**Kick-off: current transformer for metering, 80/5 A, low voltage**

Switchboard builders need a current transformer that feeds a 5 A meter from one 80 A phase and insulates the meter from the line. Three stand side by side in a board. We plan 60,000 a year over all ratios, in one housing.

**Electrical**
- 80/5 A, 50 Hz, continuous; class 0.5 at 5 VA, security factor 5
- Highest voltage 0.72 kV; 3 kV for one minute from line to meter circuit and to mounting plate
- 3.2 kA for 1 s
- Indoors, air up to 40 °C; insulation no hotter than 120 °C in service; plastics V-0

**Line side**
- The cut line arrives from front and rear on one axis, 33 ±0.5 mm above the mounting plate.
- It ends in cable lugs or flat bars, 2 to 5 mm thick with 8.4 mm holes, for M8. Fitters use up to 25 N m, and push with up to 200 N.

**Meter side**
- Wires of 1.5 to 4 mm². The fitter must be able to short the meter circuit with the meter's wires still in place.
- IP20 with the terminals covered. Covers open without a tool, stay on the unit and take a 1.5 mm sealing wire.

**Size and mounting**
- At most 70 mm wide, 90 mm high with covers shut, and 50 mm from lug face to lug face
- At most 550 g
- Our present brackets and rail adapter need two T-slots in the base, 13.2 x 1.9 mm at their tightest, 44 mm apart, centred 3.1 mm above the plate and open to front and rear for at least 16 mm.

**Cost**
Works cost at most 8 euros, with tooling kept low.

**Shop**
We have presses, automatic lathes, milling, moulding, coil winding, resin casting, brazing, plastic welding and an electrical test bay. Regular suppliers cover die casting, extrusion, cold heading, springs, plating, rubber, cut foam, cores and standard fasteners.

---

**What the ratio and burden ask of the iron**

The meter circuit takes 5 VA at 5 A, so 1 V. About 0.25 V more is lost in the secondary. The core must make 1.25 V with little magnetising current, because that current is the error. It must also saturate early in a fault to spare the meter.

A single bar through a ring is the simplest primary. It gives only 80 ampere-turns, against 16 secondary turns. I estimate that a small ring takes 1.3 ampere-turns at about 0.8 T, which is 1.6 % of 80. Getting under 0.5 % means running near 0.25 T. That needs 1 / (4.44 x 50 x 16 x 0.25) = 1,130 mm² of steel, about 1 kg on a 119 mm path. The limit for the whole unit is 550 g.

Four primary turns give 320 ampere-turns, and the same 1.3 is 0.4 %. The secondary then has 64 turns. Six turns would cut the error further but make both windings half as long again, and their loss would rise from about 3.2 to 4.8 W. I take four.

The core is a wound ring of grain-oriented strip, 46 x 30 x 15 mm, with 114 mm² of steel. Flux density is 1.25 / (4.44 x 50 x 64 x 0.000114) = 0.77 T. Steel saturates near 2 T, so at full burden the core gives up at about 2.6 times rated current. A cut core would be easier to wind, but 0.02 mm of gap alone takes about 9 ampere-turns, nearly 3 %.

**Two windings in a 30 mm bore**

The secondary is 1.25 mm enamelled wire at 4.1 A/mm². Its 64 turns take 80 mm of bare wire on an 88 mm circle, so they lie in one even layer with room for enamel. Over it goes 0.4 mm of lapped polyester tape.

The primary has 23.6 mm² of copper, or 3.4 A/mm². One round wire of that section is 5.5 mm thick and would leave a 14.6 mm hole, too small for the 15.6 mm separator described below. Six wires of 2.24 mm in hand need a layer of 2.7 mm and leave 20.2 mm. They also bend round the ring's corners more easily.

**Line terminals inside the ring**

An M8 bolt that keeps 8 mm of thread behind a 5 mm bar enters 13 mm with none, so each bush is at least 13.5 mm long. With both bushes outside the 24.8 mm thick coil, the lug faces would be 52 mm apart before any insulation, against a limit of 50. Beside the coil, 55.8 + 15.8 mm and three 2 mm walls make 78 mm of width, against 70. Below the axis, 33 mm is too little for the coil; above it, the coil's top would be at 33 + 7.9 + 2 + 55.8 = 99 mm, against 90. So the bushes go into the ring's bore, on the line's own axis, and the lug faces are 41 mm apart.

Each bush is brass, turned from bar, with a 12 mm stem and a 15.8 mm head. It is brazed into a 2 mm copper strap that lies flat inside the case's face. The strap has two jobs:
- Its tongue carries the current up beyond the ring, where the primary's end is brazed on.
- Its ends bear on seats in the case and stop the bush from turning. At 25 N m, with contacts about 61 mm apart, each end pushes with about 410 N.

The braze sees 24 MPa over stem and shoulder. A pull on the terminal presses the strap against the face. For the 200 N push I put a moulded separator between the two bushes. Its 2 mm web passes the push to the opposite strap and face. Without it, the push would land on the winding.

The bush stands 0.3 mm proud of the plastic, so the bolt squeezes only metal. An M8 x 20 bolt with its two washers enters 17.1 mm with no lug, which is 2.4 mm short of the separator. With a 5 mm bar, 12.1 mm still enters.

**Meter terminals that can be shorted**

Each secondary end is soldered to a brass plate at a top corner of the case. The plate has two M4 clamps, one wired from the front and one from the rear. The spare pair takes a bridge while the meter's wires stay in place. A plain screw head on a wire would be cheaper, but it pushes strands aside. I use a stamped pressure plate with two arches, captive on its screw. It lifts 3.2 mm and then meets two lugs in the case, with about 1.6 mm of thread still engaged.

Each wire window has a throat that stands 2.7 mm out from the case's face. With the window's funnel sunk in the face, the clamp would lie only 1.7 mm inside the throat, and a jointed finger's narrow tip, which goes in about 3 mm, would touch it. The longer throat puts the clamp 4.4 mm in. It ends 0.3 mm below the bush, so a wide bar still lies flat.

A hinged cover closes each terminal. It swings 123 degrees on its own pivots and shuts on two springy catches. The catches bend 0.4 mm at 3.6 mm from their root, a strain of 3.5 %. That rules out glass-filled nylon, so the cover is plain PA6 V0.

**One tool for the whole case**

A box filled with resin would hold everything, but it needs over 30 cm³ of resin and a cure for each unit. The cost aim decides against it. Instead the case is two halves parted across the line axis, both from one tool. The seam's tongue stands on one part of the rim and its rebate on the other, so a half turned round fits its twin.

PA6-GF30 V0 is to carry the strap's load of about 30 MPa on the seats, which must be proved warm and moist. Slots, wire windows and pivot holes all run along the mould's pull. The T-slots are 16.5 mm deep and end at a web near the seam.

The halves are joined by ultrasonic shear weld with 0.3 mm of interference. The horn is hollowed to clear the cone round the bush and the wire throats. The coil has 1 mm to the side walls and 3.1 mm to the faces. Four sponge pads, 4 mm thick, take up the gap at the faces.

**Making and buying at 60,000 a year**

Straps, terminal plates and pressure plates are stamped. Cases, covers and separators are moulded. Core, secondary, tape and primary are wound in turn. The M8 bolt is cold headed, because its head is 16 mm across flats and 4.5 mm high, wider and lower than stock. Washers, spring washers and the M4 screws are bought.

**Order of assembly**

1. Braze bushes into straps and tin them. Swage the pressure plates on their screws and screw these into the terminal plates.
2. Wind the secondary on the coated core, tape it, then wind the primary.
3. Push both bushes into the bore with the separator between them. Braze the primary's ends to the tongues.
4. Solder the secondary's ends to the terminal plates, varnish, and check ratio and polarity.
5. Stick the pads in. Lay the coil and terminals in the rear half, set in the covers, add the front half and weld.
6. Test the insulation, then fit washers and bolts.

**Check against the brief**

- Ratio: met, 64 to 4 turns.
- Class 0.5 at 5 VA: to be tested; estimate 0.4 % at rated current. The errors at 5 and 20 % of it, relatively larger, are still to be worked out.
- Security factor 5: to be tested; saturation expected near 2.6.
- 0.72 kV in service and 3 kV for a minute: to be tested, to the meter circuit and to the plate.
- 3.2 kA for 1 s: to be tested. The primary's six wires see 3,200 / 23.6 = 136 A/mm² and warm by about 130 K. The root of the strap's 20 mm² tongue sees 160 A/mm² over a short length.
- Temperature: to be tested with three side by side; estimated rise 35 K in 40 °C air, so 75 °C against 120.
- V-0 plastics: met by the grades of case, cover and separator; to be confirmed for the sponge, tape and sleeves.
- Axis: met, 33 mm, with 0.15 mm of play at the bush where 0.5 is allowed.
- Lugs and bars of 2 to 5 mm: met; the bolt enters 15.1 to 12.1 mm of the 19.5 mm bush.
- 25 N m: to be tested. The strap sees about 50 MPa where it leaves the bush, and brazing softens copper. Soft copper yields at about 50 to 70 MPa, so there may be no margin; if the strap bends in the test, it must be made thicker or of a stronger alloy.
- 200 N push: to be tested; about 4 MPa on the separator.
- Wires to 4 mm²: met for solid wire, 2.3 mm thick, with 2.4 mm beside the screw and 3.2 mm of lift. Stranded 4 mm² wire is thicker, about 2.6 mm, and is to be tested; if it won't enter, the pressure plate and its channel in the case must be wider.
- Shorting with the meter connected: met, with two clamps on each plate.
- IP20: to be tested. A 12.5 mm ball stops more than 4 mm short of the clamp. A jointed finger's narrower tip goes about 3.3 mm into an empty window's throat, which is 5.1 mm high at its mouth. The clamp lies 4.4 mm in, so the tip stops 4.4 - 3.3 = 1.1 mm short. Before release a sample must pass the finger test.
- Covers: hinged, no tool needed; the opening force is to be tested. Sealing wire: met, with a 2.2 mm hole for 1.5 mm wire.
- Size: met, 62 wide, 78.2 high over the shut covers, 41 between lug faces; the limits are 70, 90 and 50.
- Mass: met, 476 g of at most 550.
- T-slots: met, 13.2 x 1.9 mm at their tightest, 44 mm apart, centred 3.1 mm up and 16.5 mm deep for the 16 asked.
- Cost: not costed; to be worked out against the 8 euros before release. The single case tool, the missing resin and the stamped terminals serve it.

Three weak spots stay open. The welding horn works 17.5 mm from the seam, so weld strength must be proved early. The welded case can't be repaired, and a failed unit is replaced whole; the buyer must be asked about that. An open secondary under load makes dangerous voltage, so the fitter must bridge it first. A warning at the terminals isn't in the model yet and must be added.

design.py (build123d, millimetres) builds the pieces and their assembly, and ends with product, the parts list, where each made piece names the folder of its shop programs. Its other words: bodies: what moves as one, the first standing still; joins: how the copies of a body hold; joints: a tree, each at 0 in the pose drawn; after: joints that move first; holds_by: the pair that keeps a setting, or hand, or load; stops: copies that meet at the end of a range; couples: gears, screws, belts and cables; followers: pushed along until they touch; order: each copy with the way it comes from, and how far; show: about six seconds of the product at work; set: formed after fitting; comes_out: pulls right out; in_place: wound, tied or threaded where it sits; limbs: a latch, tab or flap that bends as part of its piece; yearly: how many are made in a year; spec: the ratings, loads, sizes and flows of such a product; tools: tool points with their payload; harnesses: wires and cables with their ends, holds and runs, cut to length.

FILE: design.py
"""Low-voltage current transformer with a wound primary: 80/5 A, 5 VA, 0.72 kV."""
from functools import cache
from math import cos, radians, sin, tan

from build123d import *


# Case half: x across, y up from the base, z from the seam to the face
WIDTH, HEIGHT, FACE, AXIS_H = 62, 78, 17.5, 33
CREASE, SIDE_DRAFT, CROWN_DRAFT = 9, 1, 4  # the sides lean in more beyond the crease
CORNER_R, EDGE_R = 2, 0.9
CONE_R, CONE_TOP_R, CONE_TOP = 15, 8.8, 20.2
LINE_W, GROOVE_DEPTH, RIB_H, RIB_PITCH, RIBS = 1.2, 0.4, 0.1, 8, 5
OUTER_OCTAGON, INNER_OCTAGON = (26.1, 24, 13.9), (18.1, 16.1, 9.4)  # half width, half height, corner cut
RUNNER_X, RUNNER_W, RUNNER_DRAFT = 14, 2, 1.5
SLOT_X, SLOT_Y, SLOT_W, SLOT_H = 22, 3.1, 13.2, 1.9
MOUTH_X, MOUTH_W, MOUTH_FLARE = 19.3, 1.6, 2.2
SLOT_STOP = 1  # web at the seam that a bracket is pushed against
SEAL_X, SEAL_Y, SEAL_D, SEAL_WEB = 28.6, 66, 2.2, 2
NOTCH_X, NOTCH_R, NOTCH_FLARE = 29, 1.6, 15
TERMINAL_X, WINDOW_Y, FUNNEL_DEPTH = 19.6, 69.8, 1
WINDOW, THROAT, FUNNEL = (9.8, 5, 1.2), (9.9, 5.1, 1.2), (11.9, 6.6, 2)  # wide, high, corner radius
SPOUT = 14.4, 9.2, 3  # stands out round the window, so that a test finger's tip stops short of the clamp
PIVOT_X, PIVOT_Y, PIVOT_HOLE = 12.5, 75.6, (2, 2.2)
BRIDGE_X, RECESS, RAMP_Y, RAMP_ANGLE = 7.8, 14.8, 69.3, 28
LEAD_IN_X, LEAD_IN_W, LEAD_IN_H, LEAD_IN_DEPTH = 27.8, 3.2, 3.2, 1.1
WALL, DRAFT, ROOT_R, PLAY = 2, 0.6, 0.6, 0.1  # inside walls
ROOM_X, FLOOR_Y, SHELF_Y, DECK_X, DECK_Y, EAVES = 28.9, 2.6, 6.2, 11.5, 60.4, 1.5  # room for the coil
CHANNEL_W, CHANNEL_Y, CHANNEL_TOP, PASSAGE = 10.2, 62.3, 72.4, 2.6  # room for a terminal and its lead
KEEPER = 2.1, 2, 2.3  # lugs over the clamps
TRACK_Y, TRACK_H, TRACK_PLAY = 66.8, 2.5, 0.25  # grooves for the terminal's wings
TROUGH_Y, STOP_X, STOP_Y, LEDGE_W = 70.8, 13.45, 73.5, 1.3  # the cover shuts on a ledge; open, its tail meets a wall and its top the bridge
TONGUE_W, TONGUE_H, TONGUE_TURN, SHEAR, SHEAR_H = 0.9, 2.4, 50, 0.3, 1  # shear joint for the ultrasonic weld
SEAT_L, SEAT_W, SEAT_H, SEAT_LEAD, SEAT_PLAY = 8.4, 3, 3, 1, 0.15  # four seats that keep the primary strap from turning
INSIDE = FACE - WALL

# Terminal cover: x outward from its pivots, y along them, z up
COVER_W, COVER_TAIL, COVER_TIP, COVER_TOP, COVER_T = 29.2, 3.5, 18.1, 2.6, 1.3
TAIL_R, COVER_EDGE_R, LIP_T, LIP_DROP, LIP_SLANT = 0.8, 0.4, 1.5, 2.1, 0.9
EYE_Y, EYE = 11.7, (2.9, 3.3)
PIN_D, PIN_L, PIN_LEAD, EAR_R, EAR_T, OPEN = 1.8, 1.5, 0.3, 1.3, 1.2, 123  # hinge
CATCH_X, CATCH_W, CATCH_T, CATCH_END = 14.9, 2.2, 0.75, -2.9  # catch
NIB_Z, NIB, NIB_ANGLE = -2.3, 0.6, 50  # it reaches 0.4 into its seat
COVER_UNDER = COVER_TOP - COVER_T

# Core and windings: z along the primary axis
PRIMARY_AMPS, SECONDARY_AMPS, HZ = 80, 5, 50
PRIMARY_TURNS = 4
SECONDARY_TURNS = PRIMARY_TURNS * PRIMARY_AMPS // SECONDARY_AMPS
CORE_OD, CORE_ID, CORE_W = 46, 30, 15  # 114 mm2 of steel, 0.77 T at 5 VA
COAT_T, SECONDARY_T, BARRIER_T, PRIMARY_T = 0.3, 1.5, 0.4, 2.7  # layers from the steel outward, with room for the wires to bow
END_GAP, LEAD_D, LEAD_ARC = 2, 2, 48  # the secondary's sleeved ends are taped down along the rim
LEAD_WINDOW = 14, 110  # wide and degrees: no primary turn crosses the rim there
BAND_W, LAP_Y, LAP_L, LAP_W = 15, 35, 6.5, 9  # six wires in hand; each end is gathered on a strap's tongue
PAD_X, PAD, PAD_R = 19.5, (10, 24, 4), 1  # sponge pads, longer than the gap between two primary turns and squeezed by 0.9
CORE_R, CORE_BUILD = (CORE_OD + CORE_ID) / 4, (CORE_OD - CORE_ID) / 2
ON_SECONDARY = COAT_T + SECONDARY_T
ON_BARRIER = ON_SECONDARY + BARRIER_T
ON_PRIMARY = ON_BARRIER + PRIMARY_T

# Primary terminals, for a cable lug M8 with its 8.4 hole: y up from the axis, z as in the case half
BUSH_FACE, BUSH_D = 20.5, 15.8
STEM_D, BRAZE_GAP, CHAMFER = 12, 0.05, 0.4
STRAP_W, STRAP_T, STRAP_R = 26, 2, 1  # the strap takes the bolt's torque to the case, 410 N at each end for 25 N m
STRAP_FOOT, STRAP_HEAD, STRAP_TIP = (12, -29.5), (10.5, 35), (5, 42)  # corners
SEPARATOR_D, SEPARATOR_L, SEPARATOR_T = 15.6, 14, 2
HEAD_AF, HEAD_H, HEAD_ANGLE = 16, 4.5, 15
BOLT_D, BOLT_PITCH, BOLT_L = 8, 1.25, 20
WASHER, SPRING_WASHER, EDGE_BREAK = (8.4, 18, 1.5), (8.2, 16, 1.4), 0.2  # NF E 25-514 M and NF E 25-511 Z, size 8
BOLT_SEAT = BUSH_FACE + WASHER[2] + SPRING_WASHER[2]

# Secondary terminals: z up from the top of the terminal plate
PLATE_W, PLATE_L, PLATE_R = 9.2, 29.6, 0.7
PLATE_T, WING_W, WING_L, WAIST_L, COLLAR_H, SOLDER_HOLE = 2, 12, 26, 10, 1.8, 1.6
CLAMP_W, CLAMP_L, CLAMP_H, CLAMP_T = 9.6, 10, 1.25, 0.6  # of sheet, wide enough for a wire of 4 mm2 inside each bent side
CLAMP_R, CLAMP_BEND, TOOTH_W, TOOTH_Y, TOOTH_L = 0.3, 45, 1.2, 4, 0.9  # bent sides and lanced teeth form the two arches
CLAMP_HOLE, SWAGED_HOLE, SWAGE_D, SWAGE_T = 4.2, 3.4, 5.4, 0.4
CLAMP_LIFT = 3.2  # the screw is then still 1.6 deep in its thread
SCREW_Y, PAN_D, PAN_H = 9.8, 8, 3.1
SCREW_D, SCREW_PITCH, SCREW_L, NECK_D, NECK_L, CROSS = 4, 0.7, 6, 3.2, 0.5, (4.4, 2.2, 55)
ARCH_H, CLAMP_FOOT = CLAMP_H - CLAMP_T, CLAMP_W / 2 - CLAMP_T * sin(radians(CLAMP_BEND))
ARCH_X = CLAMP_FOOT - ARCH_H / tan(radians(CLAMP_BEND))
PLATE_Z = TRACK_Y + PLATE_T / 2
CLAMPS = [(x, y) for x in (-TERMINAL_X, TERMINAL_X) for y in (-SCREW_Y, SCREW_Y)]

UP = Align.CENTER, Align.CENTER, Align.MIN


def lean(length, angle):
    return length * tan(radians(angle))


def both_sides(half):
    """An outline from its right half."""
    return half + [(-x, y) for x, y in reversed(half)]


def octagon(half_width, half_height, cut):
    low, high = AXIS_H - half_height, AXIS_H + half_height
    return both_sides([(half_width - cut, low), (half_width, low + cut), (half_width, high - cut), (half_width - cut, high)])


def crown(at_crease=0, at_face=0):
    """The case from the crease to the face, standing out by so much at each."""
    first = lean(CREASE, SIDE_DRAFT)
    with BuildPart() as part:
        for z, inset in (CREASE, first - at_crease), (FACE + at_face, first + lean(FACE - CREASE, CROWN_DRAFT) - at_face):
            with BuildSketch(Plane.XY.offset(z)), Locations((0, HEIGHT / 2)):
                RectangleRounded(WIDTH - 2 * inset, HEIGHT - 2 * inset, CORNER_R - inset)
        loft()
        fillet(part.edges().group_by(Axis.Z)[-1], EDGE_R + at_face)
    return part.part


def case_body():
    """The solid outside of a case half, with its ribs and grooves."""
    skin, rib_tops, groove_floors = crown(), crown(0, RIB_H), crown(-GROOVE_DEPTH, -GROOVE_DEPTH)
    with BuildSketch() as field:
        Polygon(*octagon(*OUTER_OCTAGON), align=None)
        offset(amount=LINE_W, kind=Kind.INTERSECTION)
    with BuildPart() as ribs:  # from the outer octagon round each side
        with BuildSketch():
            with Locations((0, AXIS_H)), GridLocations(0, RIB_PITCH, 1, RIBS):
                Rectangle(WIDTH, LINE_W)
            add(field.sketch, mode=Mode.SUBTRACT)
        extrude(amount=CONE_TOP)
        add(rib_tops, mode=Mode.INTERSECT)
    with BuildPart() as grooves:  # two octagons, between two lines that run round to the creases
        with BuildSketch(Plane.XY.offset(CREASE)):
            add(field.sketch)
            Polygon(*octagon(*OUTER_OCTAGON), align=None, mode=Mode.SUBTRACT)
            with Locations((0, AXIS_H)), GridLocations(0, 2 * OUTER_OCTAGON[1] + LINE_W, 1, 2):
                Rectangle(WIDTH, LINE_W)
        with BuildSketch(Plane.XY.offset(CREASE)):
            Polygon(*octagon(*INNER_OCTAGON), align=None)
            offset(amount=LINE_W, kind=Kind.INTERSECTION)
            Polygon(*octagon(*INNER_OCTAGON), align=None, mode=Mode.SUBTRACT)
        extrude(amount=FACE)
        add(groove_floors, mode=Mode.SUBTRACT)
    with BuildPart() as body:
        with BuildSketch(), Locations((0, HEIGHT / 2)):
            RectangleRounded(WIDTH, HEIGHT, CORNER_R)
        extrude(amount=CREASE, taper=SIDE_DRAFT)
        add(skin)
        add(ribs.part)
        add(grooves.part, mode=Mode.SUBTRACT)
        with BuildSketch(), Locations((0, WALL / 2)), GridLocations(2 * RUNNER_X, 0, 2, 1):  # runners under the base
            Rectangle(RUNNER_W, WALL)
        extrude(amount=FACE - EDGE_R / 3, taper=RUNNER_DRAFT)
        with Locations((0, AXIS_H, FACE)):
            Cone(CONE_R, CONE_TOP_R, CONE_TOP - FACE, align=UP)
        with BuildSketch(Plane.XY.offset(INSIDE)), Locations((0, WINDOW_Y)), GridLocations(2 * TERMINAL_X, 0, 2, 1):  # spouts round the wire windows
            RectangleRounded(*SPOUT)
        extrude(amount=CONE_TOP - INSIDE, taper=RUNNER_DRAFT)
    return body.part


def coil_room():
    slot_wall, bridge_wall = SLOT_X - SLOT_W / 2 - WALL, BRIDGE_X - WALL
    return both_sides([(slot_wall, FLOOR_Y), (slot_wall, SHELF_Y), (ROOM_X, SHELF_Y), (ROOM_X, DECK_Y + EAVES), (ROOM_X - WALL, DECK_Y + EAVES),
                       (ROOM_X - WALL - EAVES, DECK_Y), (DECK_X, DECK_Y), (DECK_X, TROUGH_Y - WALL), (bridge_wall, TROUGH_Y - WALL), (bridge_wall, HEIGHT - WALL)])


def seam_strip(side, width, ends, hollow=True):
    """The inner part of the rim all round the coil room, low on one side and high on the other, so that two like halves interlock."""
    with BuildSketch() as reach, Locations(*[(way * side * HEIGHT / 2, TONGUE_TURN - way * HEIGHT / 2) for way in (1, -1)]):
        Rectangle(HEIGHT + 2 * ends, HEIGHT + 2 * ends)
    with BuildSketch() as strip:
        Polygon(*coil_room(), align=None)
        offset(amount=width, kind=Kind.INTERSECTION)
        if hollow:
            Polygon(*coil_room(), align=None, mode=Mode.SUBTRACT)
        add(reach.sketch, mode=Mode.INTERSECT)
    return strip.sketch


def strap_seats():
    """A block with a lead-in on each side of the strap's foot and head; each is backed by a wall."""
    with BuildPart() as seats:
        for x, y in (STRAP_FOOT[0], FLOOR_Y), (STRAP_HEAD[0], TROUGH_Y - WALL - SEAT_L):
            with Locations((x + SEAT_PLAY, y, INSIDE)):
                Box(SEAT_W, SEAT_L, SEAT_H, align=(Align.MIN, Align.MIN, Align.MAX))
            chamfer(seats.edges(Select.LAST).group_by(Axis.Z)[0].sort_by(Axis.X)[0], SEAT_LEAD)
        mirror(about=Plane.YZ)
    return seats.part


@cache
def case_room():
    """All that is hollowed out of a case half from the seam."""
    channel_in, channel_out = TERMINAL_X - CHANNEL_W / 2, TERMINAL_X + CHANNEL_W / 2
    ledge_x, ledge_y, end = channel_out + LEDGE_W, PIVOT_Y + COVER_UNDER - lean(RECESS, DRAFT), WIDTH / 2 + WALL
    ramp = [(x, RAMP_Y + lean(WIDTH / 2 - x, RAMP_ANGLE)) for x in (ledge_x, end)]
    rebate, seats = seam_strip(-1, TONGUE_W + PLAY, -SHEAR / 2, hollow=False), strap_seats()
    nib_top = PIVOT_Y + NIB_Z + lean(COVER_W / 2 + NIB - RECESS, 90 - NIB_ANGLE)
    with BuildPart() as room:
        with BuildSketch():
            Polygon(*coil_room(), align=None)
        extrude(amount=INSIDE, taper=DRAFT)
        fillet(room.edges().group_by(Axis.Z)[-1], ROOT_R)
        add(seats, mode=Mode.SUBTRACT)
        with Locations((0, AXIS_H, INSIDE)):  # the cone is hollow round a sleeve for the bush
            Cone(CONE_R - WALL / 4, CONE_TOP_R - WALL / 4, CONE_TOP - FACE, align=UP)
            Cylinder(BUSH_D / 2 + WALL, CONE_TOP - FACE, align=UP, mode=Mode.SUBTRACT)
        with BuildSketch(Plane.XY.offset(INSIDE)), Locations((0, AXIS_H)):  # its lead-in
            Circle(BUSH_D / 2 + SEAT_PLAY + ROOT_R)
        extrude(amount=ROOT_R, taper=45)
        with BuildPart():
            with BuildSketch():  # trough for the cover's tail, its stop, the ledge that it shuts on, finger recess
                Polygon((BRIDGE_X, TROUGH_Y), (STOP_X, TROUGH_Y), (STOP_X, STOP_Y), (channel_in, STOP_Y), (channel_in, TROUGH_Y), (channel_out, TROUGH_Y),
                        (channel_out, ledge_y), (ledge_x, ledge_y), *ramp, (end, HEIGHT + WALL), (BRIDGE_X, HEIGHT + WALL), align=None)
            extrude(amount=RECESS, taper=DRAFT)
            with BuildSketch(), Locations((channel_in, CHANNEL_Y)):  # terminal channel
                Rectangle(CHANNEL_W, CHANNEL_TOP - CHANNEL_Y, align=Align.MIN)
            extrude(amount=INSIDE, taper=DRAFT)
            with Locations((TERMINAL_X, PLATE_Z + CLAMP_H + CLAMP_LIFT, INSIDE)), GridLocations(CHANNEL_W - KEEPER[0], 0, 2, 1):  # they stop the clamp before its screw runs out
                Box(*KEEPER, align=(Align.CENTER, Align.MIN, Align.MAX), mode=Mode.SUBTRACT)
            with BuildSketch(), Locations((TERMINAL_X, TRACK_Y)):
                Rectangle(WING_W + 2 * TRACK_PLAY, TRACK_H)
            extrude(amount=WING_L / 2 + TRACK_PLAY, taper=DRAFT)
            with Locations((TERMINAL_X, CHANNEL_Y, PASSAGE / 2)):  # passage for the lead, through deck and tongue
                Box(PASSAGE, 2 * WALL, 2 * TONGUE_H, align=(Align.CENTER, Align.CENTER, Align.MAX))
            with BuildSketch(Plane.YZ.offset(LEAD_IN_X)), Locations((HEIGHT, RECESS)):  # way in for the cover's nib
                Polygon((0, 0), (0, LEAD_IN_DEPTH), (-LEAD_IN_H / 2, LEAD_IN_DEPTH), (-LEAD_IN_H, 0), align=None)
            extrude(amount=LEAD_IN_W / 2, both=True)
            with Locations((PIVOT_X + CATCH_X, nib_top, RECESS)):  # its seat
                Box(CATCH_W + 4 * PLAY, 2 * NIB, NIB, align=(Align.CENTER, Align.MAX, Align.MIN))
            mirror(about=Plane.YZ)
        extrude(rebate, TONGUE_H + PLAY)
    return room.part


def make_case_half():
    body, room = case_body(), case_room()
    tongue, weld_step = seam_strip(1, TONGUE_W, -SHEAR / 2 - PLAY), seam_strip(1, TONGUE_W + PLAY + SHEAR, SHEAR / 2)
    with BuildPart() as openings:
        with BuildSketch(Plane.XY.offset(SLOT_STOP)), Locations((SLOT_X, SLOT_Y)):  # T-slot
            Rectangle(SLOT_W, SLOT_H)
        extrude(amount=CONE_TOP, taper=-DRAFT)
        with BuildSketch():  # its mouth runs right through; the outer side is flared
            lips, narrow, wide = SLOT_Y - SLOT_H / 2, MOUTH_X + MOUTH_W, MOUTH_X + MOUTH_W + MOUTH_FLARE
            Polygon((MOUTH_X, lips - MOUTH_FLARE), (narrow, lips - MOUTH_FLARE), (wide, lips), (wide, SLOT_Y), (MOUTH_X, SLOT_Y), align=None)
        extrude(amount=CONE_TOP, taper=-DRAFT)
        with BuildSketch(Plane.XY.offset(SEAL_WEB)) as notch, Locations((NOTCH_X - NOTCH_R, SEAL_Y)):  # notch and hole for a sealing wire
            Polygon((0, NOTCH_R), (0, -NOTCH_R), (2 * WALL, -NOTCH_R - lean(2 * WALL, NOTCH_FLARE)), (2 * WALL, NOTCH_R + lean(2 * WALL, NOTCH_FLARE)), align=None)
            fillet(notch.vertices().group_by(Axis.X)[0], NOTCH_R)
        extrude(amount=FACE, taper=-DRAFT)
        with Locations((SEAL_X, SEAL_Y)):
            Cylinder(SEAL_D / 2, SEAL_WEB, align=UP)
        for z, size in (INSIDE, WINDOW), (CONE_TOP - FUNNEL_DEPTH, THROAT), (CONE_TOP, FUNNEL):  # wire window
            with BuildSketch(Plane.XY.offset(z)), Locations((TERMINAL_X, WINDOW_Y)):
                RectangleRounded(*size)
        loft(ruled=True)
        with Locations((PIVOT_X, PIVOT_Y, RECESS)):
            Box(*PIVOT_HOLE, FACE - RECESS, align=UP)
        mirror(about=Plane.YZ)
        with Locations((0, AXIS_H, INSIDE)):
            Cylinder(BUSH_D / 2 + SEAT_PLAY, CONE_TOP - INSIDE, align=UP)
    with BuildPart() as case:
        add(body)
        extrude(tongue, -TONGUE_H)  # its tip finds the rebate
        extrude(weld_step, -SHEAR_H)  # its root is wider and longer than the rebate, and melts there and on the other tongue's ends: the weld runs on unbroken
        add([room, openings.part], mode=Mode.SUBTRACT)
    return case.part


def make_terminal_cover():
    side = COVER_W / 2
    with BuildPart() as cover:
        with BuildSketch(Plane.XZ) as profile:  # plate and turned-down lip
            Polygon((-COVER_TAIL, COVER_UNDER), (COVER_TIP - LIP_T, COVER_UNDER), (COVER_TIP - LIP_T, -LIP_DROP), (COVER_TIP - LIP_SLANT, -LIP_DROP),
                    (COVER_TIP, 0), (COVER_TIP, COVER_TOP), (-COVER_TAIL, COVER_TOP), align=None)
            fillet(profile.vertices().group_by(Axis.Y)[-1].sort_by(Axis.X)[-1], COVER_T)
        extrude(amount=side, both=True)
        fillet(cover.edges().filter_by(Axis.Z).group_by(Axis.X)[0], TAIL_R)
        fillet(cover.faces().sort_by(Axis.Z)[-1].edges().sort_by(Axis.X)[0], COVER_EDGE_R)
        with BuildSketch(Plane.XZ.offset(side)):  # ear
            Circle(EAR_R)
            Polygon((-EAR_R, 0), (EAR_R, 0), (2 * EAR_R, COVER_UNDER), (-EAR_R, COVER_UNDER), align=None)
        extrude(amount=-EAR_T)
        with BuildSketch(Plane.XZ.offset(side)):  # pivot
            Circle(PIN_D / 2)
        extrude(amount=PIN_L)
        chamfer(cover.edges().group_by(Axis.Y)[0], PIN_LEAD)
        with BuildSketch(Plane.YZ.offset(CATCH_X)):  # springy catch; its nib has a ramp both ways
            Polygon((-side, COVER_UNDER), (-side, NIB_Z + lean(NIB, 90 - NIB_ANGLE)), (-side - NIB, NIB_Z), (-side, CATCH_END),
                    (CATCH_T - side, CATCH_END), (CATCH_T - side, COVER_UNDER), align=None)
        extrude(amount=CATCH_W / 2, both=True)
        mirror(about=Plane.XZ)
        with Locations((0, 0, COVER_UNDER)), GridLocations(0, 2 * EYE_Y, 1, 2):  # eyes for the sealing wire
            Box(*EYE, COVER_T, align=UP, mode=Mode.SUBTRACT)
    return cover.part


def make_core():
    with BuildPart() as core:
        Cylinder(CORE_OD / 2, CORE_W)
        Hole(CORE_ID / 2)
    return core.part


def layer(inner, outer):
    """A layer all round the core, between two distances from the steel."""
    with BuildPart() as shell:
        with BuildSketch(Plane.XZ), Locations((CORE_R, 0)):
            for distance, mode in (outer, Mode.ADD), (inner, Mode.SUBTRACT):
                RectangleRounded(CORE_BUILD + 2 * distance, CORE_W + 2 * distance, distance, mode=mode)
        revolve(axis=Axis.Z)
    return shell.part


def over_top(inner, outer, width, arc):
    """A band along the top of the ring's rim, between two distances from the steel."""
    with BuildPart() as band:
        with BuildSketch(Plane.YZ.rotated((0, 0, -arc / 2))), Locations((CORE_OD / 2 + inner, 0)):
            Rectangle(outer - inner, width, align=(Align.MIN, Align.CENTER))
        revolve(axis=Axis.Z, revolution_arc=arc)
    return band.part


def lead_outs():
    """The secondary's two ends rise through the barrier and lie back on it."""
    return [over_top(COAT_T, ON_BARRIER + LEAD_D, LEAD_D, LEAD_ARC / 4), over_top(ON_BARRIER, ON_BARRIER + LEAD_D, LEAD_D, LEAD_ARC)]


def make_secondary():
    """The room that its 64 turns fill."""
    wire, ends = layer(COAT_T, ON_SECONDARY), lead_outs()
    with BuildPart() as winding:
        add([wire, *ends])
        with Locations((0, CORE_OD / 2 + ON_SECONDARY)):  # between the first turn and the last
            Box(END_GAP, 3 * LEAD_D, CORE_W, mode=Mode.SUBTRACT)
    return winding.part


def make_barrier():
    """Its last laps cover the secondary's ends, so that the way from one winding to the other is 14 long."""
    tape, ends = layer(ON_SECONDARY, ON_BARRIER), lead_outs()
    last_laps = over_top(ON_SECONDARY, ON_BARRIER + LEAD_D + BARRIER_T, LEAD_D + 2 * BARRIER_T, LEAD_ARC)
    with BuildPart() as barrier:
        add([tape, last_laps])
        add(ends, mode=Mode.SUBTRACT)
    return barrier.part


def make_primary():
    """The room in which its four turns of six wires in hand lie; one end runs up each face."""
    wires, window = layer(ON_BARRIER, ON_PRIMARY), over_top(0, 2 * ON_PRIMARY, *LEAD_WINDOW)
    under = CORE_W / 2 + ON_BARRIER
    lap_t = INSIDE - STRAP_T - under
    with BuildPart() as winding:
        for y, width, depth in (CORE_R, BAND_W, PRIMARY_T), (LAP_Y - PRIMARY_T, LAP_W, PRIMARY_T), (LAP_Y, LAP_W, lap_t), (LAP_Y + LAP_L, LAP_W, lap_t):
            with BuildSketch(Plane.XZ.offset(-y)), Locations((0, under)):
                Rectangle(width, depth, align=(Align.CENTER, Align.MIN))
        loft(ruled=True)
        mirror(about=Plane.XY)
        add(wires)
        add(window, mode=Mode.SUBTRACT)
    return winding.part


def make_pad():
    with BuildPart() as pad:
        with BuildSketch():
            RectangleRounded(*PAD[:2], PAD_R)
        extrude(amount=-PAD[2])
    return pad.part


def strap_outline():
    (foot_x, foot_y), (head_x, head_y) = STRAP_FOOT, STRAP_HEAD
    return both_sides([STRAP_FOOT, (foot_x, foot_y + SEAT_L), (STRAP_W / 2, 0), (head_x, head_y - SEAT_L), STRAP_HEAD, (STRAP_TIP[0], head_y), STRAP_TIP])


def make_strap():
    """Carries the bush, lies between the case's seats, and holds the joint to the winding out beyond the ring."""
    with BuildPart() as strap:
        with BuildSketch(Plane.XY.offset(INSIDE)) as blank:
            Polygon(*strap_outline(), align=None)
            fillet(blank.vertices(), STRAP_R)
        extrude(amount=-STRAP_T)
        Hole(STEM_D / 2 + BRAZE_GAP)
    return strap.part


def make_bush():
    with BuildPart() as bush:
        for diameter, start in (BUSH_D, INSIDE), (STEM_D, SEPARATOR_T / 2):
            with Locations((0, 0, start)):
                Cylinder(diameter / 2, BUSH_FACE - start, align=UP)
        chamfer(bush.edges().group_by(Axis.Z)[0], CHAMFER)
        Hole(BOLT_D / 2)  # tapped M8
        chamfer(bush.edges().group_by(Axis.Z)[-1], CHAMFER)
    return bush.part


def make_separator():
    """Keeps the two bushes in line and apart, and both straps against the case's walls."""
    cup = (SEPARATOR_L - SEPARATOR_T) / 2
    with BuildPart() as separator:
        with BuildSketch():
            Circle(SEPARATOR_D / 2)
        extrude(amount=-SEPARATOR_L, taper=DRAFT)
        for floor, depth in (-cup, cup), (cup - SEPARATOR_L, -cup):
            with BuildSketch(Plane.XY.offset(floor)):
                Circle(STEM_D / 2 + PLAY)
            extrude(amount=depth, taper=-DRAFT, mode=Mode.SUBTRACT)
        fillet(separator.edges().filter_by(GeomType.CIRCLE).filter_by_position(Axis.Z, -cup - SEPARATOR_T, -cup), CHAMFER)
    return separator.part


def plate_outline():
    """Four wings; the waist keeps the metal away from the sealing wire."""
    quarter = [(PLATE_W / 2, WAIST_L / 2), (WING_W / 2, WAIST_L / 2), (WING_W / 2, WING_L / 2), (PLATE_W / 2, WING_L / 2), (PLATE_W / 2, PLATE_L / 2)]
    return both_sides([(x, -y) for x, y in reversed(quarter)] + quarter)


def make_terminal_plate():
    with BuildPart() as plate:
        with BuildSketch() as blank:
            Polygon(*plate_outline(), align=None)
            fillet(blank.vertices(), PLATE_R)
        extrude(amount=-PLATE_T)
        Hole(SOLDER_HOLE / 2)  # the secondary's wire is put through, bent over and soldered
        with Locations((0, 0, -PLATE_T - COLLAR_H)), GridLocations(0, 2 * SCREW_Y, 1, 2):  # drawn collars, tapped M4
            Cylinder((SCREW_D + PLATE_T) / 2, COLLAR_H, align=UP)
            Hole(SCREW_D / 2)
    return plate.part


def make_pressure_plate(swaged=True):
    with BuildPart() as clamp:
        with BuildSketch(Plane.XZ) as section:  # its sides slope down to keep the wires in
            Polygon(*both_sides([(ARCH_X, ARCH_H), (CLAMP_FOOT, 0), (CLAMP_W / 2, CLAMP_T * cos(radians(CLAMP_BEND))),
                                 (ARCH_X + lean(CLAMP_T, CLAMP_BEND / 2), CLAMP_H)]), align=None)
            for height, radius in (ARCH_H, CLAMP_R), (CLAMP_H, CLAMP_R + CLAMP_T):
                fillet(section.vertices().filter_by_position(Axis.Y, height - PLAY / 10, height + PLAY / 10), radius)
        extrude(amount=CLAMP_L / 2, both=True)
        with GridLocations(0, 2 * TOOTH_Y - TOOTH_L, 1, 2):  # a lanced tooth parts the two wires
            Box(TOOTH_W, TOOTH_L, CLAMP_H, align=UP, mode=Mode.SUBTRACT)
        with Locations((0, 0, CLAMP_H - CLAMP_T / 2 - TOOTH_L)), GridLocations(0, 2 * TOOTH_Y, 1, 2):
            Box(TOOTH_W, CLAMP_T, TOOTH_L, align=UP)
        Hole((SWAGED_HOLE if swaged else CLAMP_HOLE) / 2)
        if swaged:  # the hole's rim is squeezed in round the screw's neck, so that the screw lifts the plate
            Cylinder(SWAGE_D / 2, CLAMP_H - SWAGE_T, align=UP, mode=Mode.SUBTRACT)
    return clamp.part


def make_terminal_screw():
    with BuildPart() as screw:
        Cylinder(PAN_D / 2, PAN_H, align=UP)
        fillet(screw.edges().group_by(Axis.Z)[-1], PAN_H / 2)
        with Locations((0, 0, -SCREW_L)):
            Cylinder(NECK_D / 2, SCREW_L, align=UP)
            Cylinder(SCREW_D / 2, SCREW_L - NECK_L, align=UP)
        for plane in Plane.XZ, Plane.YZ:  # cross recess
            with BuildSketch(plane), Locations((0, PAN_H)):
                Trapezoid(*CROSS, rotation=180, align=(Align.CENTER, Align.MIN))
            extrude(amount=SCREW_D / 8, both=True, mode=Mode.SUBTRACT)
    return screw.part


def make_bolt():
    with BuildPart() as bolt:
        with BuildSketch():
            RegularPolygon(HEAD_AF / 2, 6, major_radius=False)
        extrude(amount=HEAD_H)
        chamfer(bolt.edges().group_by(Axis.Z)[-1], EDGE_BREAK / 2)
        with Locations((0, 0, -BOLT_L)):
            Cylinder(BOLT_D / 2, BOLT_L, align=UP)
        chamfer(bolt.edges().group_by(Axis.Z)[0], BOLT_PITCH / 2)
    return bolt.part


def make_washer(bore, diameter, thickness):
    with BuildPart() as washer:
        Cylinder(diameter / 2, thickness, align=UP)
        chamfer(washer.edges().filter_by(GeomType.CIRCLE), EDGE_BREAK)
        Hole(bore / 2)
    return washer.part


if __name__ == "__main__":
    case, cover, pad, strap, bush = make_case_half(), make_terminal_cover(), make_pad(), make_strap(), make_bush()
    plate, clamp, screw = make_terminal_plate(), make_pressure_plate(), make_terminal_screw()
    washer, spring_washer, bolt = make_washer(*WASHER), make_washer(*SPRING_WASHER), make_bolt()
    halves = [Rot(0, 0, angle) * Location(Plane.XZ) for angle in (0, 180)]  # P1, P2
    axes = [half * Pos(0, AXIS_H) for half in halves]
    ends = [Rot(0, 0, angle) for angle in (180, 0)]  # S1, S2
    clamps = [Pos(x, y, PLATE_Z) for x, y in CLAMPS]
    assembly = Compound(children=[
        *[half * case for half in halves],  # Case half
        *[end * Pos(PIVOT_X, 0, PIVOT_Y) * cover for end in ends],  # Terminal cover
        axes[0] * make_core(),  # Core-1
        axes[0] * make_secondary(),  # Secondary winding-1
        axes[0] * make_barrier(),  # Barrier-1
        axes[0] * make_primary(),  # Primary winding-1
        *[axis * Pos(x, 0, INSIDE) * pad for axis in axes for x in (-PAD_X, PAD_X)],  # Coil pad
        *[axis * strap for axis in axes],  # Primary strap
        *[axis * bush for axis in axes],  # Primary bush
        axes[0] * Pos(0, 0, SEPARATOR_L / 2) * make_separator(),  # Separator-1
        *[axis * Pos(0, 0, BUSH_FACE) * washer for axis in axes],  # Washer
        *[axis * Pos(0, 0, BUSH_FACE + WASHER[2]) * spring_washer for axis in axes],  # Spring washer
        *[axis * Pos(0, 0, BOLT_SEAT) * Rot(0, 0, HEAD_ANGLE) * bolt for axis in axes],  # Primary bolt
        *[end * Pos(TERMINAL_X, 0, PLATE_Z) * plate for end in ends],  # Terminal plate
        *[place * clamp for place in clamps],  # Pressure plate
        *[place * Pos(0, 0, CLAMP_H) * screw for place in clamps],  # Terminal screw
    ])

FRONT, REAR, ABOVE, BELOW = [0, -1, 0], [0, 1, 0], [0, 0, 1], [0, 0, -1]
SIDES = (1, -1), (2, 1)  # copy, and the sign of its x or y
SCREWS = (1, 1, 1), (2, 1, 2), (3, 2, 1), (4, 2, 2)  # copy, its terminal plate, its case half
CATCH_ROOT = COVER_UNDER - PLAY / 2
PADS = (1, 1), (2, 1), (3, 2), (4, 2)  # copy, its case half
LEAD_SIN, LEAD_COS, LEAD_R = sin(radians(LEAD_ARC / 2)), cos(radians(LEAD_ARC / 2)), CORE_OD / 2 + ON_BARRIER + LEAD_D / 2

product = {
    "name": "Low-voltage current transformer 80/5 A",
    "yearly": 60000,
    "pieces": {
        "Case half": {"folder": "case_half", "material": "PA6-GF30 V0", "finish": "#b0b4b7 plastic"},
        "Terminal cover": {"folder": "terminal_cover", "material": "PA6 V0", "finish": "#ff716b plastic"},
        "Core": {"folder": "core", "material": "grain-oriented electrical steel", "finish": "blue plastic"},
        "Secondary winding": {"folder": "secondary_winding", "material": "copper winding", "finish": "copper"},
        "Barrier": {"folder": "barrier", "material": "insulation winding", "finish": "#e8cf55 plastic"},
        "Primary winding": {"folder": "primary_winding", "material": "copper winding", "finish": "copper"},
        "Coil pad": {"folder": "coil_pad", "material": "foam", "finish": "dark grey plastic"},  # self-adhesive silicone sponge
        "Primary strap": {"folder": "primary_strap", "material": "copper ETP", "finish": "tin"},
        "Primary bush": {"folder": "primary_bush", "material": "brass C360", "finish": "tin"},
        "Separator": {"folder": "separator", "material": "PBT-GF30 V0", "finish": "white plastic"},
        "Terminal plate": {"folder": "terminal_plate", "material": "brass C260", "finish": "brass"},
        "Pressure plate": {"folder": "pressure_plate", "material": "steel DC01", "finish": "zinc steel", "set": True},
        "Terminal screw": {"bought": "captive pan head screw M4x6, cross recess, steel 8.8, yellow zinc", "material": "zinc steel", "grams": 1.6,
                           "finish": "brass",
                           "threads": [{"male": True, "d": SCREW_D, "pitch": SCREW_PITCH, "from": [0, 0, -NECK_L], "to": [0, 0, -SCREW_L]}]},
        "Primary bolt": {"folder": "primary_bolt", "material": "bolt steel 23MnB4", "finish": "zinc steel"},  # its head is wider and lower than a stock bolt's
        "Washer": {"bought": "plain washer NF E 25-514 M8, 8.4 x 18 x 1.5", "material": "zinc steel", "finish": "zinc steel", "grams": 2.3},
        "Spring washer": {"bought": "conical contact washer NF E 25-511 M8, 8.2 x 16 x 1.4, pressed flat", "material": "zinc steel", "finish": "zinc steel", "grams": 1.6},
    },
    "bodies": {
        "case": ["Case half-1", "Case half-2"],
        **{f"cover S{n}": [f"Terminal cover-{n}"] for n, _ in SIDES},
        **{f"bolt P{n}": [f"Primary bolt-{n}", f"Spring washer-{n}", f"Washer-{n}"] for n, _ in SIDES},  # the washers are loose on the bolt
        **{f"clamp {n}": [f"Pressure plate-{n}"] for n, _, _ in SCREWS},
        **{f"screw {n}": [f"Terminal screw-{n}"] for n, _, _ in SCREWS},
    },
    "joins": [
        ["Case half-1", "Case half-2", "weld"],  # ultrasonic, along the tongues
        *[[f"Primary bush-{n}", f"Primary strap-{n}", "solder"] for n, _ in SIDES],  # silver-brazed by induction, at shoulder and stem
        *[["Primary winding-1", f"Primary strap-{n}", "solder"] for n, _ in SIDES],  # stripped, and resistance-brazed on the tongue, with a cooled jaw between lap and ring
        *[[f"Coil pad-{n}", f"Case half-{half}", "glue"] for n, half in PADS],
        ["Barrier-1", "Secondary winding-1", "glue"],  # here and below, tight winding and varnish hold
        ["Primary winding-1", "Barrier-1", "glue"],
    ],
    "joints": [
        *[{"name": f"cover S{n}", "type": "hinge", "on": "case", "moves": f"cover S{n}", "at": [s * PIVOT_X, 0, PIVOT_Y], "axis": [0, -s, 0],
           "range": [0, OPEN], "holds_by": [f"catch {n}1", "Case half-1"]} for n, s in SIDES],
        *[{"name": f"bolt P{n}", "type": "screw", "on": "case", "moves": f"bolt P{n}", "at": [0, s * BUSH_FACE, AXIS_H], "axis": [0, s, 0],
           "pitch": BOLT_PITCH, "range": [0, 360 * BOLT_L / BOLT_PITCH], "comes_out": True} for n, s in SIDES],
        *[{"name": f"clamp {n}", "type": "slide", "on": "case", "moves": f"clamp {n}", "at": [x, y, PLATE_Z], "axis": ABOVE,
           "range": [0, CLAMP_LIFT]} for n, (x, y) in enumerate(CLAMPS, 1)],
        *[{"name": f"screw {n}", "type": "hinge", "on": f"clamp {n}", "moves": f"screw {n}", "at": [x, y, PLATE_Z], "axis": ABOVE,
           "range": [0, 360 * CLAMP_LIFT / SCREW_PITCH]} for n, (x, y) in enumerate(CLAMPS, 1)],  # it turns in its clamp and stays in its thread
    ],
    "couples": [{"follows": f"clamp {n}", "drive": f"screw {n}", "ratio": SCREW_PITCH / 360,
                 "between": [f"Terminal plate-{terminal}", f"Terminal screw-{n}"]} for n, terminal, _ in SCREWS],
    "limbs": [{"name": f"catch {n}{m}", "of": f"Terminal cover-{n}", "axis": [-t, 0, 0], "range": [0, 9],
               "at": [s * (PIVOT_X + CATCH_X), t * (COVER_W - CATCH_T) / 2, PIVOT_Y + CATCH_ROOT],
               "box": [[CATCH_X - CATCH_W, s * t * COVER_W / 2 - 1, CATCH_END - 1], [CATCH_X + CATCH_W - 0.8, s * t * COVER_W / 2 + 1, CATCH_ROOT]]}
              for n, s in SIDES for m, t in SIDES],
    "followers": [{"joint": f"catch {n}{m}", "between": [f"catch {n}{m}", f"Case half-{m}"], "toward": -1} for n, _ in SIDES for m, _ in SIDES],
    "stops": [
        *[{"joint": f"cover S{n}", "at": angle, "between": [f"Terminal cover-{n}", "Case half-1"]} for n, _ in SIDES for angle in (0, OPEN)],
        *[{"joint": f"clamp {n}", "at": 0, "between": [f"Pressure plate-{n}", f"Terminal plate-{terminal}"]} for n, terminal, _ in SCREWS],
        *[{"joint": f"clamp {n}", "at": CLAMP_LIFT, "between": [f"Pressure plate-{n}", f"Case half-{half}"]} for n, _, half in SCREWS],
    ],
    "harnesses": [{  # the secondary's own ends, in PTFE sleeves
        "name": f"Lead S{n}", "after": "@terminal S2",
        "ends": {"coil": {"on": "Secondary winding-1", "by": "lead", "at": [s * LEAD_R * LEAD_SIN, 0, AXIS_H + LEAD_R * LEAD_COS], "out": [s * LEAD_COS, 0, -LEAD_SIN]},
                 "plate": {"on": f"Terminal plate-{n}", "by": "solder", "at": [s * TERMINAL_X, 0, PLATE_Z - PLATE_T], "out": BELOW}},
        "runs": [["coil", 15.5, "plate"]],
        "wires": [[f"S{n}", "coil.1", "plate.1", f"1.25 mm2 PTFE {colour}", SECONDARY_AMPS]]} for (n, s), colour in zip(SIDES, ("red", "black"))],
    "order": [
        *[{"group": f"primary P{n}", "steps": [
            {"put": [f"Primary strap-{n}"]},
            {"put": [f"Primary bush-{n}"], "from": [0, s, 0], "travel": 20}]} for n, s in SIDES],
        *[{"group": f"clamp {n}", "steps": [
            {"put": [f"Terminal screw-{n}"]},
            {"put": [f"Pressure plate-{n}"], "from": BELOW, "travel": 8}]} for n, _, _ in SCREWS],
        *[{"group": f"terminal S{n}", "steps": [
            {"put": [f"Terminal plate-{n}"]},
            *[{"put": [f"@clamp {k}"], "from": ABOVE, "travel": 10} for k, terminal, _ in SCREWS if terminal == n]]} for n, _ in SIDES],
        {"group": "coil", "steps": [
            {"put": ["Core-1"]},
            *[{"put": [wrap], "in_place": "wound"} for wrap in ("Secondary winding-1", "Barrier-1", "Primary winding-1")],
            {"put": ["@primary P2"], "from": REAR, "travel": 25},
            {"put": ["Separator-1"], "from": FRONT, "travel": 25},
            {"put": ["@primary P1"], "from": FRONT, "travel": 25},
            *[{"put": [f"@terminal S{n}"], "from": ABOVE, "travel": 15} for n, _ in SIDES]]},  # held in a jig while their leads are soldered
        *[{"group": f"half {n}", "steps": [
            {"put": [f"Case half-{n}"]},
            {"put": [f"Coil pad-{k}" for k, half in PADS if half == n], "from": [0, -s, 0], "travel": 25}]} for n, s in SIDES],
        {"put": ["@half 2"]},
        {"put": ["@coil"], "from": FRONT, "travel": 45},
        {"put": ["Terminal cover-1", "Terminal cover-2"], "from": FRONT, "travel": 40},
        {"put": ["@half 1"], "from": FRONT, "travel": 30},
        *[{"put": [f"{piece}-{n}"], "from": [0, s, 0], "travel": 20} for n, s in SIDES for piece in ("Washer", "Spring washer", "Primary bolt")],
    ],
    "show": [
        {"move": {"bolt P1": 1080, "bolt P2": 1080}, "seconds": 1},
        {"move": {"bolt P1": 0, "bolt P2": 0, "cover S1": 105, "cover S2": 105}, "seconds": 1.5},
        {"move": {f"screw {n}": 1440 for n, _, _ in SCREWS}, "seconds": 1.2},
        {"move": {f"screw {n}": 0 for n, _, _ in SCREWS}, "seconds": 1.2},
        {"move": {"cover S1": 0, "cover S2": 0}, "seconds": 1.2},
    ],
    "spec": {
        "size": [WIDTH, None, HEIGHT], "grams": 476,
        "volts": 720, "amps": PRIMARY_AMPS, "hz": HZ, "ka": 3.2, "watts_lost": 4, "cooling": "AN", "ip": 20,
        "mates": [mate for n, _ in SIDES for mate in ([f"Primary bush-{n}", "M8"], [f"Primary bolt-{n}", "stud M8"])],
        "swap": {"pull": FRONT, "grip": "Case half-1", "release": "bolt P1", "live": False, "tools": True},  # both bolts and the clamps are undone
        "loads": [{"joint": "bolt P1", "newton_metres": 25}, {"joint": "screw 1", "newton_metres": 1.2}],
    },
}
